**Hand-over note: thermal block for 5-inch tube furnaces**

I visited a builder of laboratory tube furnaces. Their customers heat samples in a horizontal quartz tube, and too much heat radiates out of its ends. The flange O-rings cook and the hot zone is uneven. They want a thermal block: a loose insulating plug, one at each end of the hot zone. The plugs they use now drop dust, which ends up on the samples.

**Fit**
- The tube is 130 mm outside, with a 122 mm bore. Tubes sag with age, so leave at least 8 mm free on the diameter.
- Overall length is at most 140 mm, grip included.
- Mass is at most 500 g, as it is moved on the end of a long hook.
- The grip needs a clear opening of at least 40 by 25 mm, for the hook or two gloved fingers.
- It must lie steady where it is left and must not score the tube.

**Duty**
- 1,100 °C continuously, in argon, nitrogen, oxygen or air.
- Vacuum down to 0.001 mbar. The pump draws 3 litres a second from a 14 litre tube.
- Up to 2 litres of gas a minute must get past it.
- It must stop at least half of the heat that now radiates out of an open end.
- It must shed no dust and bring no metal or binder into the tube.
- A jammed block gets hauled with 200 N straight out, or shoved with 100 N sideways, at the middle of the grip. It must not break.

**Business**
They expect 400 blocks a year. It is a middle-priced consumable: cost matters, but cleanliness comes first. A quartzware shop will make it by hand in batches. They have no moulds, and cannot bend glass tighter than 1.5 times its thickness, measured on the centre line. No product standard applies.

**Design reasoning**

**What the heat asks for**

At 1,100 °C (1,373 K) a black opening radiates about 0.20 W/mm². The open bore is 11,700 mm², so about 2,350 W leaves each end. I have to stop half of that with something that weighs under 500 g, sheds nothing and lets gas past.

A solid quartz plug, 110 mm across and 75 mm long, would weigh 713 cm³ × 2.2 = 1.57 kg. A row of thin quartz baffles is light enough, but the radiation peaks near 2.1 µm, where quartz is largely transparent. Mineral fibre stops it well and weighs little, but a bare fibre plug sheds. So I shut the fibre in a can. The can is fused quartz: it stands 1,100 °C, brings in no metal, and is what this shop welds every day.

The body is stock tube, 110 mm outside with a 2.5 mm wall. That leaves 12 mm on the diameter, and still 9.8 mm if the tube comes 2% oversize. A 114 mm body would just meet the 8 mm nominally, but the same scatter would take it to 5.7 mm. A 100 mm body would widen the gap from 2,190 to 3,840 mm² and let more heat by.

The body is 75 mm long. With 800 K between its ends, the wall conducts 2.3 × 0.000844 × 800 / 0.075 = 21 W, and the 65 mm core about 16 W. Using up the 140 mm allowance on a longer body would save only about 7 W of this conduction, and add mass.

**A can that must breathe**

Sealed at room temperature, the air inside would reach 1,373 / 293 = 4.7 bar absolute. On a flat end disc 4 mm thick, held at a mean rim radius of 53.75 mm, the stress is 1.19 p (r/t)². Against a vacuum that gives 101 MPa, and sound quartz breaks at about 48. Evacuating the can first puts 1 bar on the disc from outside whenever the furnace is vented: 21 MPa, against the 6.8 MPa I allow for lasting loads. So the can gets a vent, in the cool end, away from the sample.

The pump empties the tube with a time constant of 14 / 3 = 4.7 s, so the 0.56 litre cavity must pass about 0.12 l/s. Through a 1.5 mm hole with a flow coefficient of 0.6 that is 113 m/s, and the cavity lags by about 0.08 bar. A 1 mm hole would lag by roughly 0.4 bar. I rate the can for 0.2 bar and add 5 kPa for the squeezed fibre, an estimate still to be tested. The disc then sees 5.4 MPa. In 3 mm plate it would see 9.5 MPa, so the disc is 4 mm.

Inside, the vent opens into a cone 8 mm across. The fibre bridges it, so gas leaves the felt over 50 mm² at 2.4 m/s instead of being drawn through a spot 1.5 mm wide.

**Six soft layers**

The core is six discs, each 12 mm thick, in a room 65 mm deep: 72 mm squeezed by about 10%. Nothing can then knock or rub.

Four are high-purity alumina blanket, needled and binder-free. They are 108 mm across in a 105 mm bore, and still grip if the bore is 2% over. Blanket keeps its spring when hot, but I want no alumina near the vent or the rim weld. The two end layers are therefore quartz felt, which takes a set when hot and could not hold the stack alone. The vent pad is 95 mm across and wedges into the round inner shoulder. The seam pad is 104 mm, so it centres in the bore without laying fibre on the rim, and keeps the alumina nearly 11 mm from the weld.

**A handle sized for a jam**

A free block weighs about 4 N, so normal use hardly loads the handle. The jam sizes it. It is a squared U of solid quartz rod, 72 mm wide and 48 mm high over the crown, welded on at both feet. A single central knob would be simpler, but it gives a hook nothing to enter and sits where the vent goes.

In the 100 N side push each leg takes 50 N at 39.5 mm above its weld, or 1,975 N·mm. In 12 mm rod that is 11.6 MPa. At the foot fillet I estimate 18 MPa, a factor of 2.7 on 48. By the same ratio 10 mm rod leaves a factor of only 1.5, and 8 mm breaks. In the 200 N pull, even a crossbar taken as freely supported over 60 mm sees 3,000 N·mm, or 17.7 MPa.

The bends are at the shop's limit, 18 mm on the centre line. That leaves 24 mm of straight crossbar for the hook.

The feet stand 60 mm apart, close to the stiff shoulder. Their 2.5 mm fillets reach 38.5 mm from the axis, and the flat of the crown ends at 39. The crown is 6 mm thick. I estimate 9 MPa in it under the side push; at the 2.5 mm of the wall, plate bending could raise that up to nearly sixfold and use up the strength of the quartz.

**Made by hand, without moulds**

At 400 a year everything starts from stock tube, rod, plate and roll.

- **Shell:** the tube is closed on a glass lathe, and the crown is gathered thick as it closes. The shoulder is 16 mm radius outside and 10 mm inside, so the glass thickens gradually from 2.5 to 6 mm. The rim is ground, and the vent is diamond-drilled from both sides.
- **Handle:** the rod is bent twice in the flame on a graphite jig, both bends in one plane, and the feet are ground level.
- **Closing disc:** it is cut from plate to the measured rim of its own shell. A 1.5 mm bevel with rounded edges leads into the tube, and a 1 mm bevel on the other side takes the weld.
- **Layers:** plain discs cut on steel-rule dies, then freed of loose fibre and fired before packing.

**Order of assembly**

The glass pieces are ground and drilled first, then washed. The handle is welded on, with the foot fillets laid in the same heat. With the shell's open end up, the vent pad goes in, then the four blanket discs, which end 5 mm under the rim. The seam pad follows and stands 7 mm proud. The disc presses it down and is welded all round while hot gas leaves by the vent. The block is annealed whole, with a long hold at no more than 1,100 °C to spare the felt, and the seam is dressed flush. Last, with the vent plugged, the warning is blasted into the crown through a stencil on each side of the handle. The whole outside is then blasted and lightly etched, so that it scatters light that would run along clear glass; then the vent is unplugged and the block baked dry.

**Check against the brief**

- Clearance of 8 mm: met, 12 mm nominal and 9.8 mm if the body comes 2% oversize.
- Length of 140 mm: met, 123 mm.
- Mass of 500 g: met, about 420 g (336 g of quartz and 81 g of fibre).
- Opening of 40 by 25 mm: met, 48 by 36 mm with 12 mm corner radii.
- Lying steady: met when left alone. The centre of gravity is about 43 mm from the hot face, and the straight wall runs to 59 mm. A hook resting on the crossbar with more than about 1 N rocks the block onto its shoulder.
- No scoring: both leading edges are rounded; to be tested.
- 1,100 °C and the listed gases: the gases are met by the materials, but continuous heat is not shown. The felt has no margin above 1,100 °C. Quartz creeps slowly at this heat, so bowing of the disc under the fibre is to be worked out for long use, and tested.
- Half the radiation: met on paper. Counting both the gap and the quartz wall as fully open, 3,030 mm² passes 610 W. With 37 W conducted, that is 28% of 2,350 W. O-ring temperature and the evenness of the hot zone are to be tested.
- Gas past the block: met. 2 l/min, measured cold, moves at 15 mm/s through the gap.
- Pump-down: to be tested. The vent hole alone gives 0.08 bar against the 0.2 bar rating, and the felt adds to it. Refilling must be slow too, as a sudden inrush could put nearly 1 bar on the disc from outside; the fastest refill that keeps within the rating must be worked out before release.
- Vacuum of 0.001 mbar: to be tested. The fibre gives off moisture for a while, so blocks must be stored dry.
- Jam loads: factor of about 2.7 by estimate for sound quartz. Blasting weakens the surface, so this is to be tested on finished blocks. A side push right over one leg could nearly double the stress.
- No metal or binder: met by the materials.
- No dust: to be tested. The vent pad is a depth filter, and no particle count exists.
- Price: not costed; the quartzware shop has to price a batch first.

I accept one more weakness: the welded can cannot be opened, so a cracked block is scrapped.

I do not leave the next one to the instructions alone: the block must never be immersed, because water in the core could burst it on heating, yet a laboratory will sooner or later wash one. So every block carries a lasting warning in the glass of the crown, in sight of whoever takes the grip: "Never wash or immerse", and "If wet inside scrap unheated". The instructions repeat it. A block that is washed and heated all the same can still burst. That hazard stays open: the furnace builder must be asked whether a warning is enough for its customers.

The letters are capitals about 3.5 mm high and 0.3 mm deep. They keep at least 17 mm from the axis of each leg, where I estimate that the crown's 9 MPa has fallen by half. With 11% added for the thinner glass, and tripled at the notches, that makes 15 MPa.

design.py (build123d, millimetres) builds the pieces and their assembly, and ends with product, the parts list, where each made piece names the folder of its shop programs. Its other words: joins: how the copies of a body hold; order: each copy with the way it comes from, and how far; part_of: the larger machine; yearly: how many are made in a year; spec: the ratings, loads, sizes and flows of such a product.

FILE: design.py
"""Frosted quartz thermal block with a fibre core, for a 5-inch tube furnace."""
from build123d import *


# Body: lies loose in a 5-inch quartz process tube, so that gas passes round it
TUBE_BORE = 122  # catalogue tube 130 x 4
BODY_D = 110
BODY_H = 75
SHOULDER_R = 16
WALL = 2.5  # stock tube 110 x 2.5
CROWN_T = 6  # gathered as the tube is closed, to carry the handle
VENT_D = 1.5
VENT_MOUTH_D = 2.5
VENT_CONE_D = 8  # inside: the felt bridges it, so that gas leaves the felt slowly
FOOT_R = 2.5  # fillet of filler rod, laid as each foot is welded and drawn with the shell

# Warning, blasted into the flat of the crown: each line by its y, clear of the vent and the feet
WARNING = {24: "NEVER WASH", 16: "OR IMMERSE", -16: "IF WET INSIDE", -24: "SCRAP UNHEATED"}
LETTER_SIZE = 5
LETTER_DEPTH = 0.3

# Handle
HANDLE_W = 72
HANDLE_H = 48
ROD_D = 12
BEND_R = 1.5 * ROD_D

# Closing disc, the face toward the heat; its underside is flat
DISC_T = 4
LEAD_BEVEL = 1.5
DISC_EDGE_R = 1  # the flame of the rim weld rounds both edges of that bevel
SEAM_BEVEL = 1  # takes the filler rod of the rim weld, which is not drawn

# Core: soft layers at their free size, which the wall and the closing disc squeeze
LAYER_T = 12
LAYERS = 6  # in all: a felt pad at each end, and blanket discs between
BLANKET_D = 108  # still grips a bore that is 2% oversize
VENT_PAD_D = 95  # wedges into the shoulder
SEAM_PAD_D = 104  # centres in the bore, and lays no fibre on the rim

SHELL_H = BODY_H - DISC_T
ROOM_D = BODY_D - 2 * WALL
ROOM_H = SHELL_H - CROWN_T
ROOM_R = SHOULDER_R - CROWN_T
LEG_PITCH = HANDLE_W - ROD_D
LEG_H = HANDLE_H - FOOT_R - ROD_D / 2
FEET_X = (-LEG_PITCH / 2, LEG_PITCH / 2)
PACKED_T = ROOM_H / LAYERS
LAYERS_Z = [DISC_T + i * PACKED_T - (LAYER_T - PACKED_T) / 2 for i in range(LAYERS)]

STANDING = (Align.CENTER, Align.CENTER, Align.MIN)


def make_shell():
    """Cup with its rim on z = 0. The crown has the vent, two flared weld feet and the warning."""
    with BuildPart() as shell:
        with BuildSketch(Plane.XZ) as outside:
            Rectangle(BODY_D / 2, SHELL_H, align=Align.MIN)
            fillet(outside.vertices().sort_by_distance((0, 0))[-1], SHOULDER_R)
        revolve(axis=Axis.Z)
        with BuildSketch(Plane.XZ) as room:
            Rectangle(ROOM_D / 2, ROOM_H, align=Align.MIN)
            fillet(room.vertices().sort_by_distance((0, 0))[-1], ROOM_R)
        revolve(axis=Axis.Z, mode=Mode.SUBTRACT)
        for x in FEET_X:
            with BuildSketch(Plane.XZ.shift_origin((x, 0, SHELL_H))):
                Rectangle(ROD_D / 2 + FOOT_R, FOOT_R, align=Align.MIN)
                with Locations((ROD_D / 2 + FOOT_R, FOOT_R)):
                    Circle(FOOT_R, mode=Mode.SUBTRACT)
            revolve(axis=Axis((x, 0, 0), (0, 0, 1)))
        with Locations((0, 0, SHELL_H)):
            CounterSinkHole(VENT_D / 2, VENT_MOUTH_D / 2, counter_sink_angle=90)  # open to the core
        with Locations(Plane((0, 0, ROOM_H), z_dir=(0, 0, -1))):
            CounterSinkHole(VENT_D / 2, VENT_CONE_D / 2, CROWN_T, counter_sink_angle=90)
        with BuildSketch(Plane.XY.offset(SHELL_H)):
            for y, line in WARNING.items():
                with Locations((0, y)):
                    Text(line, LETTER_SIZE, font_style=FontStyle.BOLD)
        extrude(amount=-LETTER_DEPTH, mode=Mode.SUBTRACT)
    return shell.part


def make_handle():
    """Squared U of solid rod with both ends on z = 0."""
    left, right = FEET_X
    with BuildPart() as handle:
        with BuildLine(Plane.XZ):
            FilletPolyline((left, 0), (left, LEG_H), (right, LEG_H), (right, 0), radius=BEND_R)
        with BuildSketch(), Locations((left, 0)):
            Circle(ROD_D / 2)
        sweep()
    return handle.part


def make_closing_disc():
    """Plate with a rounded bevel that leads the block into the tube, and a bevel for the weld."""
    with BuildPart() as disc:
        Cylinder(BODY_D / 2, DISC_T, align=STANDING)
        chamfer(disc.edges().sort_by(Axis.Z)[0], LEAD_BEVEL)
        fillet(disc.edges().filter_by(GeomType.CIRCLE).sort_by(Axis.Z)[:2], DISC_EDGE_R)
        chamfer(disc.edges().sort_by(Axis.Z)[-1], SEAM_BEVEL)
    return disc.part


def fibre_layer(d):
    with BuildPart() as layer:
        Cylinder(d / 2, LAYER_T, align=STANDING)
    return layer.part


def make_vent_pad():
    return fibre_layer(VENT_PAD_D)  # quartz felt that filters the gas leaving the core


def make_blanket_disc():
    return fibre_layer(BLANKET_D)  # alumina blanket, the insulation


def make_seam_pad():
    return fibre_layer(SEAM_PAD_D)  # quartz felt that keeps alumina off the rim weld


if __name__ == "__main__":
    assembly = Compound(children=[
        Location((0, 0, DISC_T)) * make_shell(),  # Shell-1
        Location((0, 0, BODY_H + FOOT_R)) * make_handle(),  # Handle-1
        Location((0, 0, LAYERS_Z[-1])) * make_vent_pad(),  # Vent pad-1
        *[Location((0, 0, z)) * make_blanket_disc() for z in reversed(LAYERS_Z[1:-1])],  # Blanket disc
        Location((0, 0, LAYERS_Z[0])) * make_seam_pad(),  # Seam pad-1
        Location((0, 0, 0)) * make_closing_disc(),  # Closing disc-1
    ])

# Translucent fused quartz, blasted and etched after welding: the colour is its look, and no coat
QUARTZ = {"material": "quartz glass", "finish": "#e9e5dd matt, sandblasted"}
FIBRE = {"material": "felt", "finish": "white ceramic fibre"}
BLANKET_STOCK = "high-purity alumina fibre blanket, needled, binder-free, 130 kg/m3"
PAD_STOCK = "fused-quartz felt for 1100 C, long 9 um fibre, needled, binder-free, 130 kg/m3"
CORE = ["Vent pad-1", *(f"Blanket disc-{i}" for i in range(1, LAYERS - 1)), "Seam pad-1"]
CROSSBAR = [0, 0, BODY_H + HANDLE_H - ROD_D / 2]
PUMP_DOWN_BAR = 0.2  # by which the cavity lags behind the tube, for some seconds

product = {
    "name": "Quartz thermal block for a tube furnace",
    "yearly": 400,
    "part_of": "tube furnace",
    "pieces": {
        "Shell": {"folder": "shell", **QUARTZ},
        "Handle": {"folder": "handle", **QUARTZ},
        "Vent pad": {"folder": "vent_pad", "stock": PAD_STOCK, **FIBRE},
        "Blanket disc": {"folder": "blanket_disc", "stock": BLANKET_STOCK, **FIBRE},
        "Seam pad": {"folder": "seam_pad", "stock": PAD_STOCK, **FIBRE},
        "Closing disc": {"folder": "closing_disc", **QUARTZ},
    },
    "joins": [  # oxyhydrogen welds with quartz filler rod
        ["Handle-1", "Shell-1", "weld"],
        ["Closing disc-1", "Shell-1", "weld"],
    ],
    "order": [
        {"put": ["Shell-1"]},
        {"put": ["Handle-1"], "from": [0, 0, 1], "travel": 20},
        *({"put": [layer], "from": [0, 0, -1], "travel": BODY_H} for layer in CORE),
        {"put": ["Closing disc-1"], "from": [0, 0, -1], "travel": 20},
    ],
    "spec": {
        "size": [BODY_D, BODY_D, BODY_H + HANDLE_H],
        "grams": 420,  # with the fibre at its stock density
        "mates": [["Shell-1", f"loose plug {BODY_D} in furnace tube bore {TUBE_BORE}"]],
        "wetted": ["Shell-1", "Handle-1", "Closing disc-1", *CORE],
        "meets": ["Ar", "N2", "O2"],
        "mbar": 0.001,  # in the furnace tube; the vented block holds no vacuum itself
        "range_c": [20, 1100],
        "flows": [{"of": "air", "bar": PUMP_DOWN_BAR, "bore": VENT_D,  # the core breathes through the vent
                   "in": [0, 0, BODY_H - CROWN_T * 3 / 4], "out": [0, 0, BODY_H - CROWN_T / 4]}],
        "loads": [  # a hand's full pull and side push on the crossbar; a fast pump-down
            {"on": "Handle-1", "newtons": 200, "way": [0, 0, 1], "at": CROSSBAR},
            {"on": "Handle-1", "newtons": 100, "way": [0, 1, 0], "at": CROSSBAR},
            {"in": "Shell-1", "bar": PUMP_DOWN_BAR},
        ],
    },
}
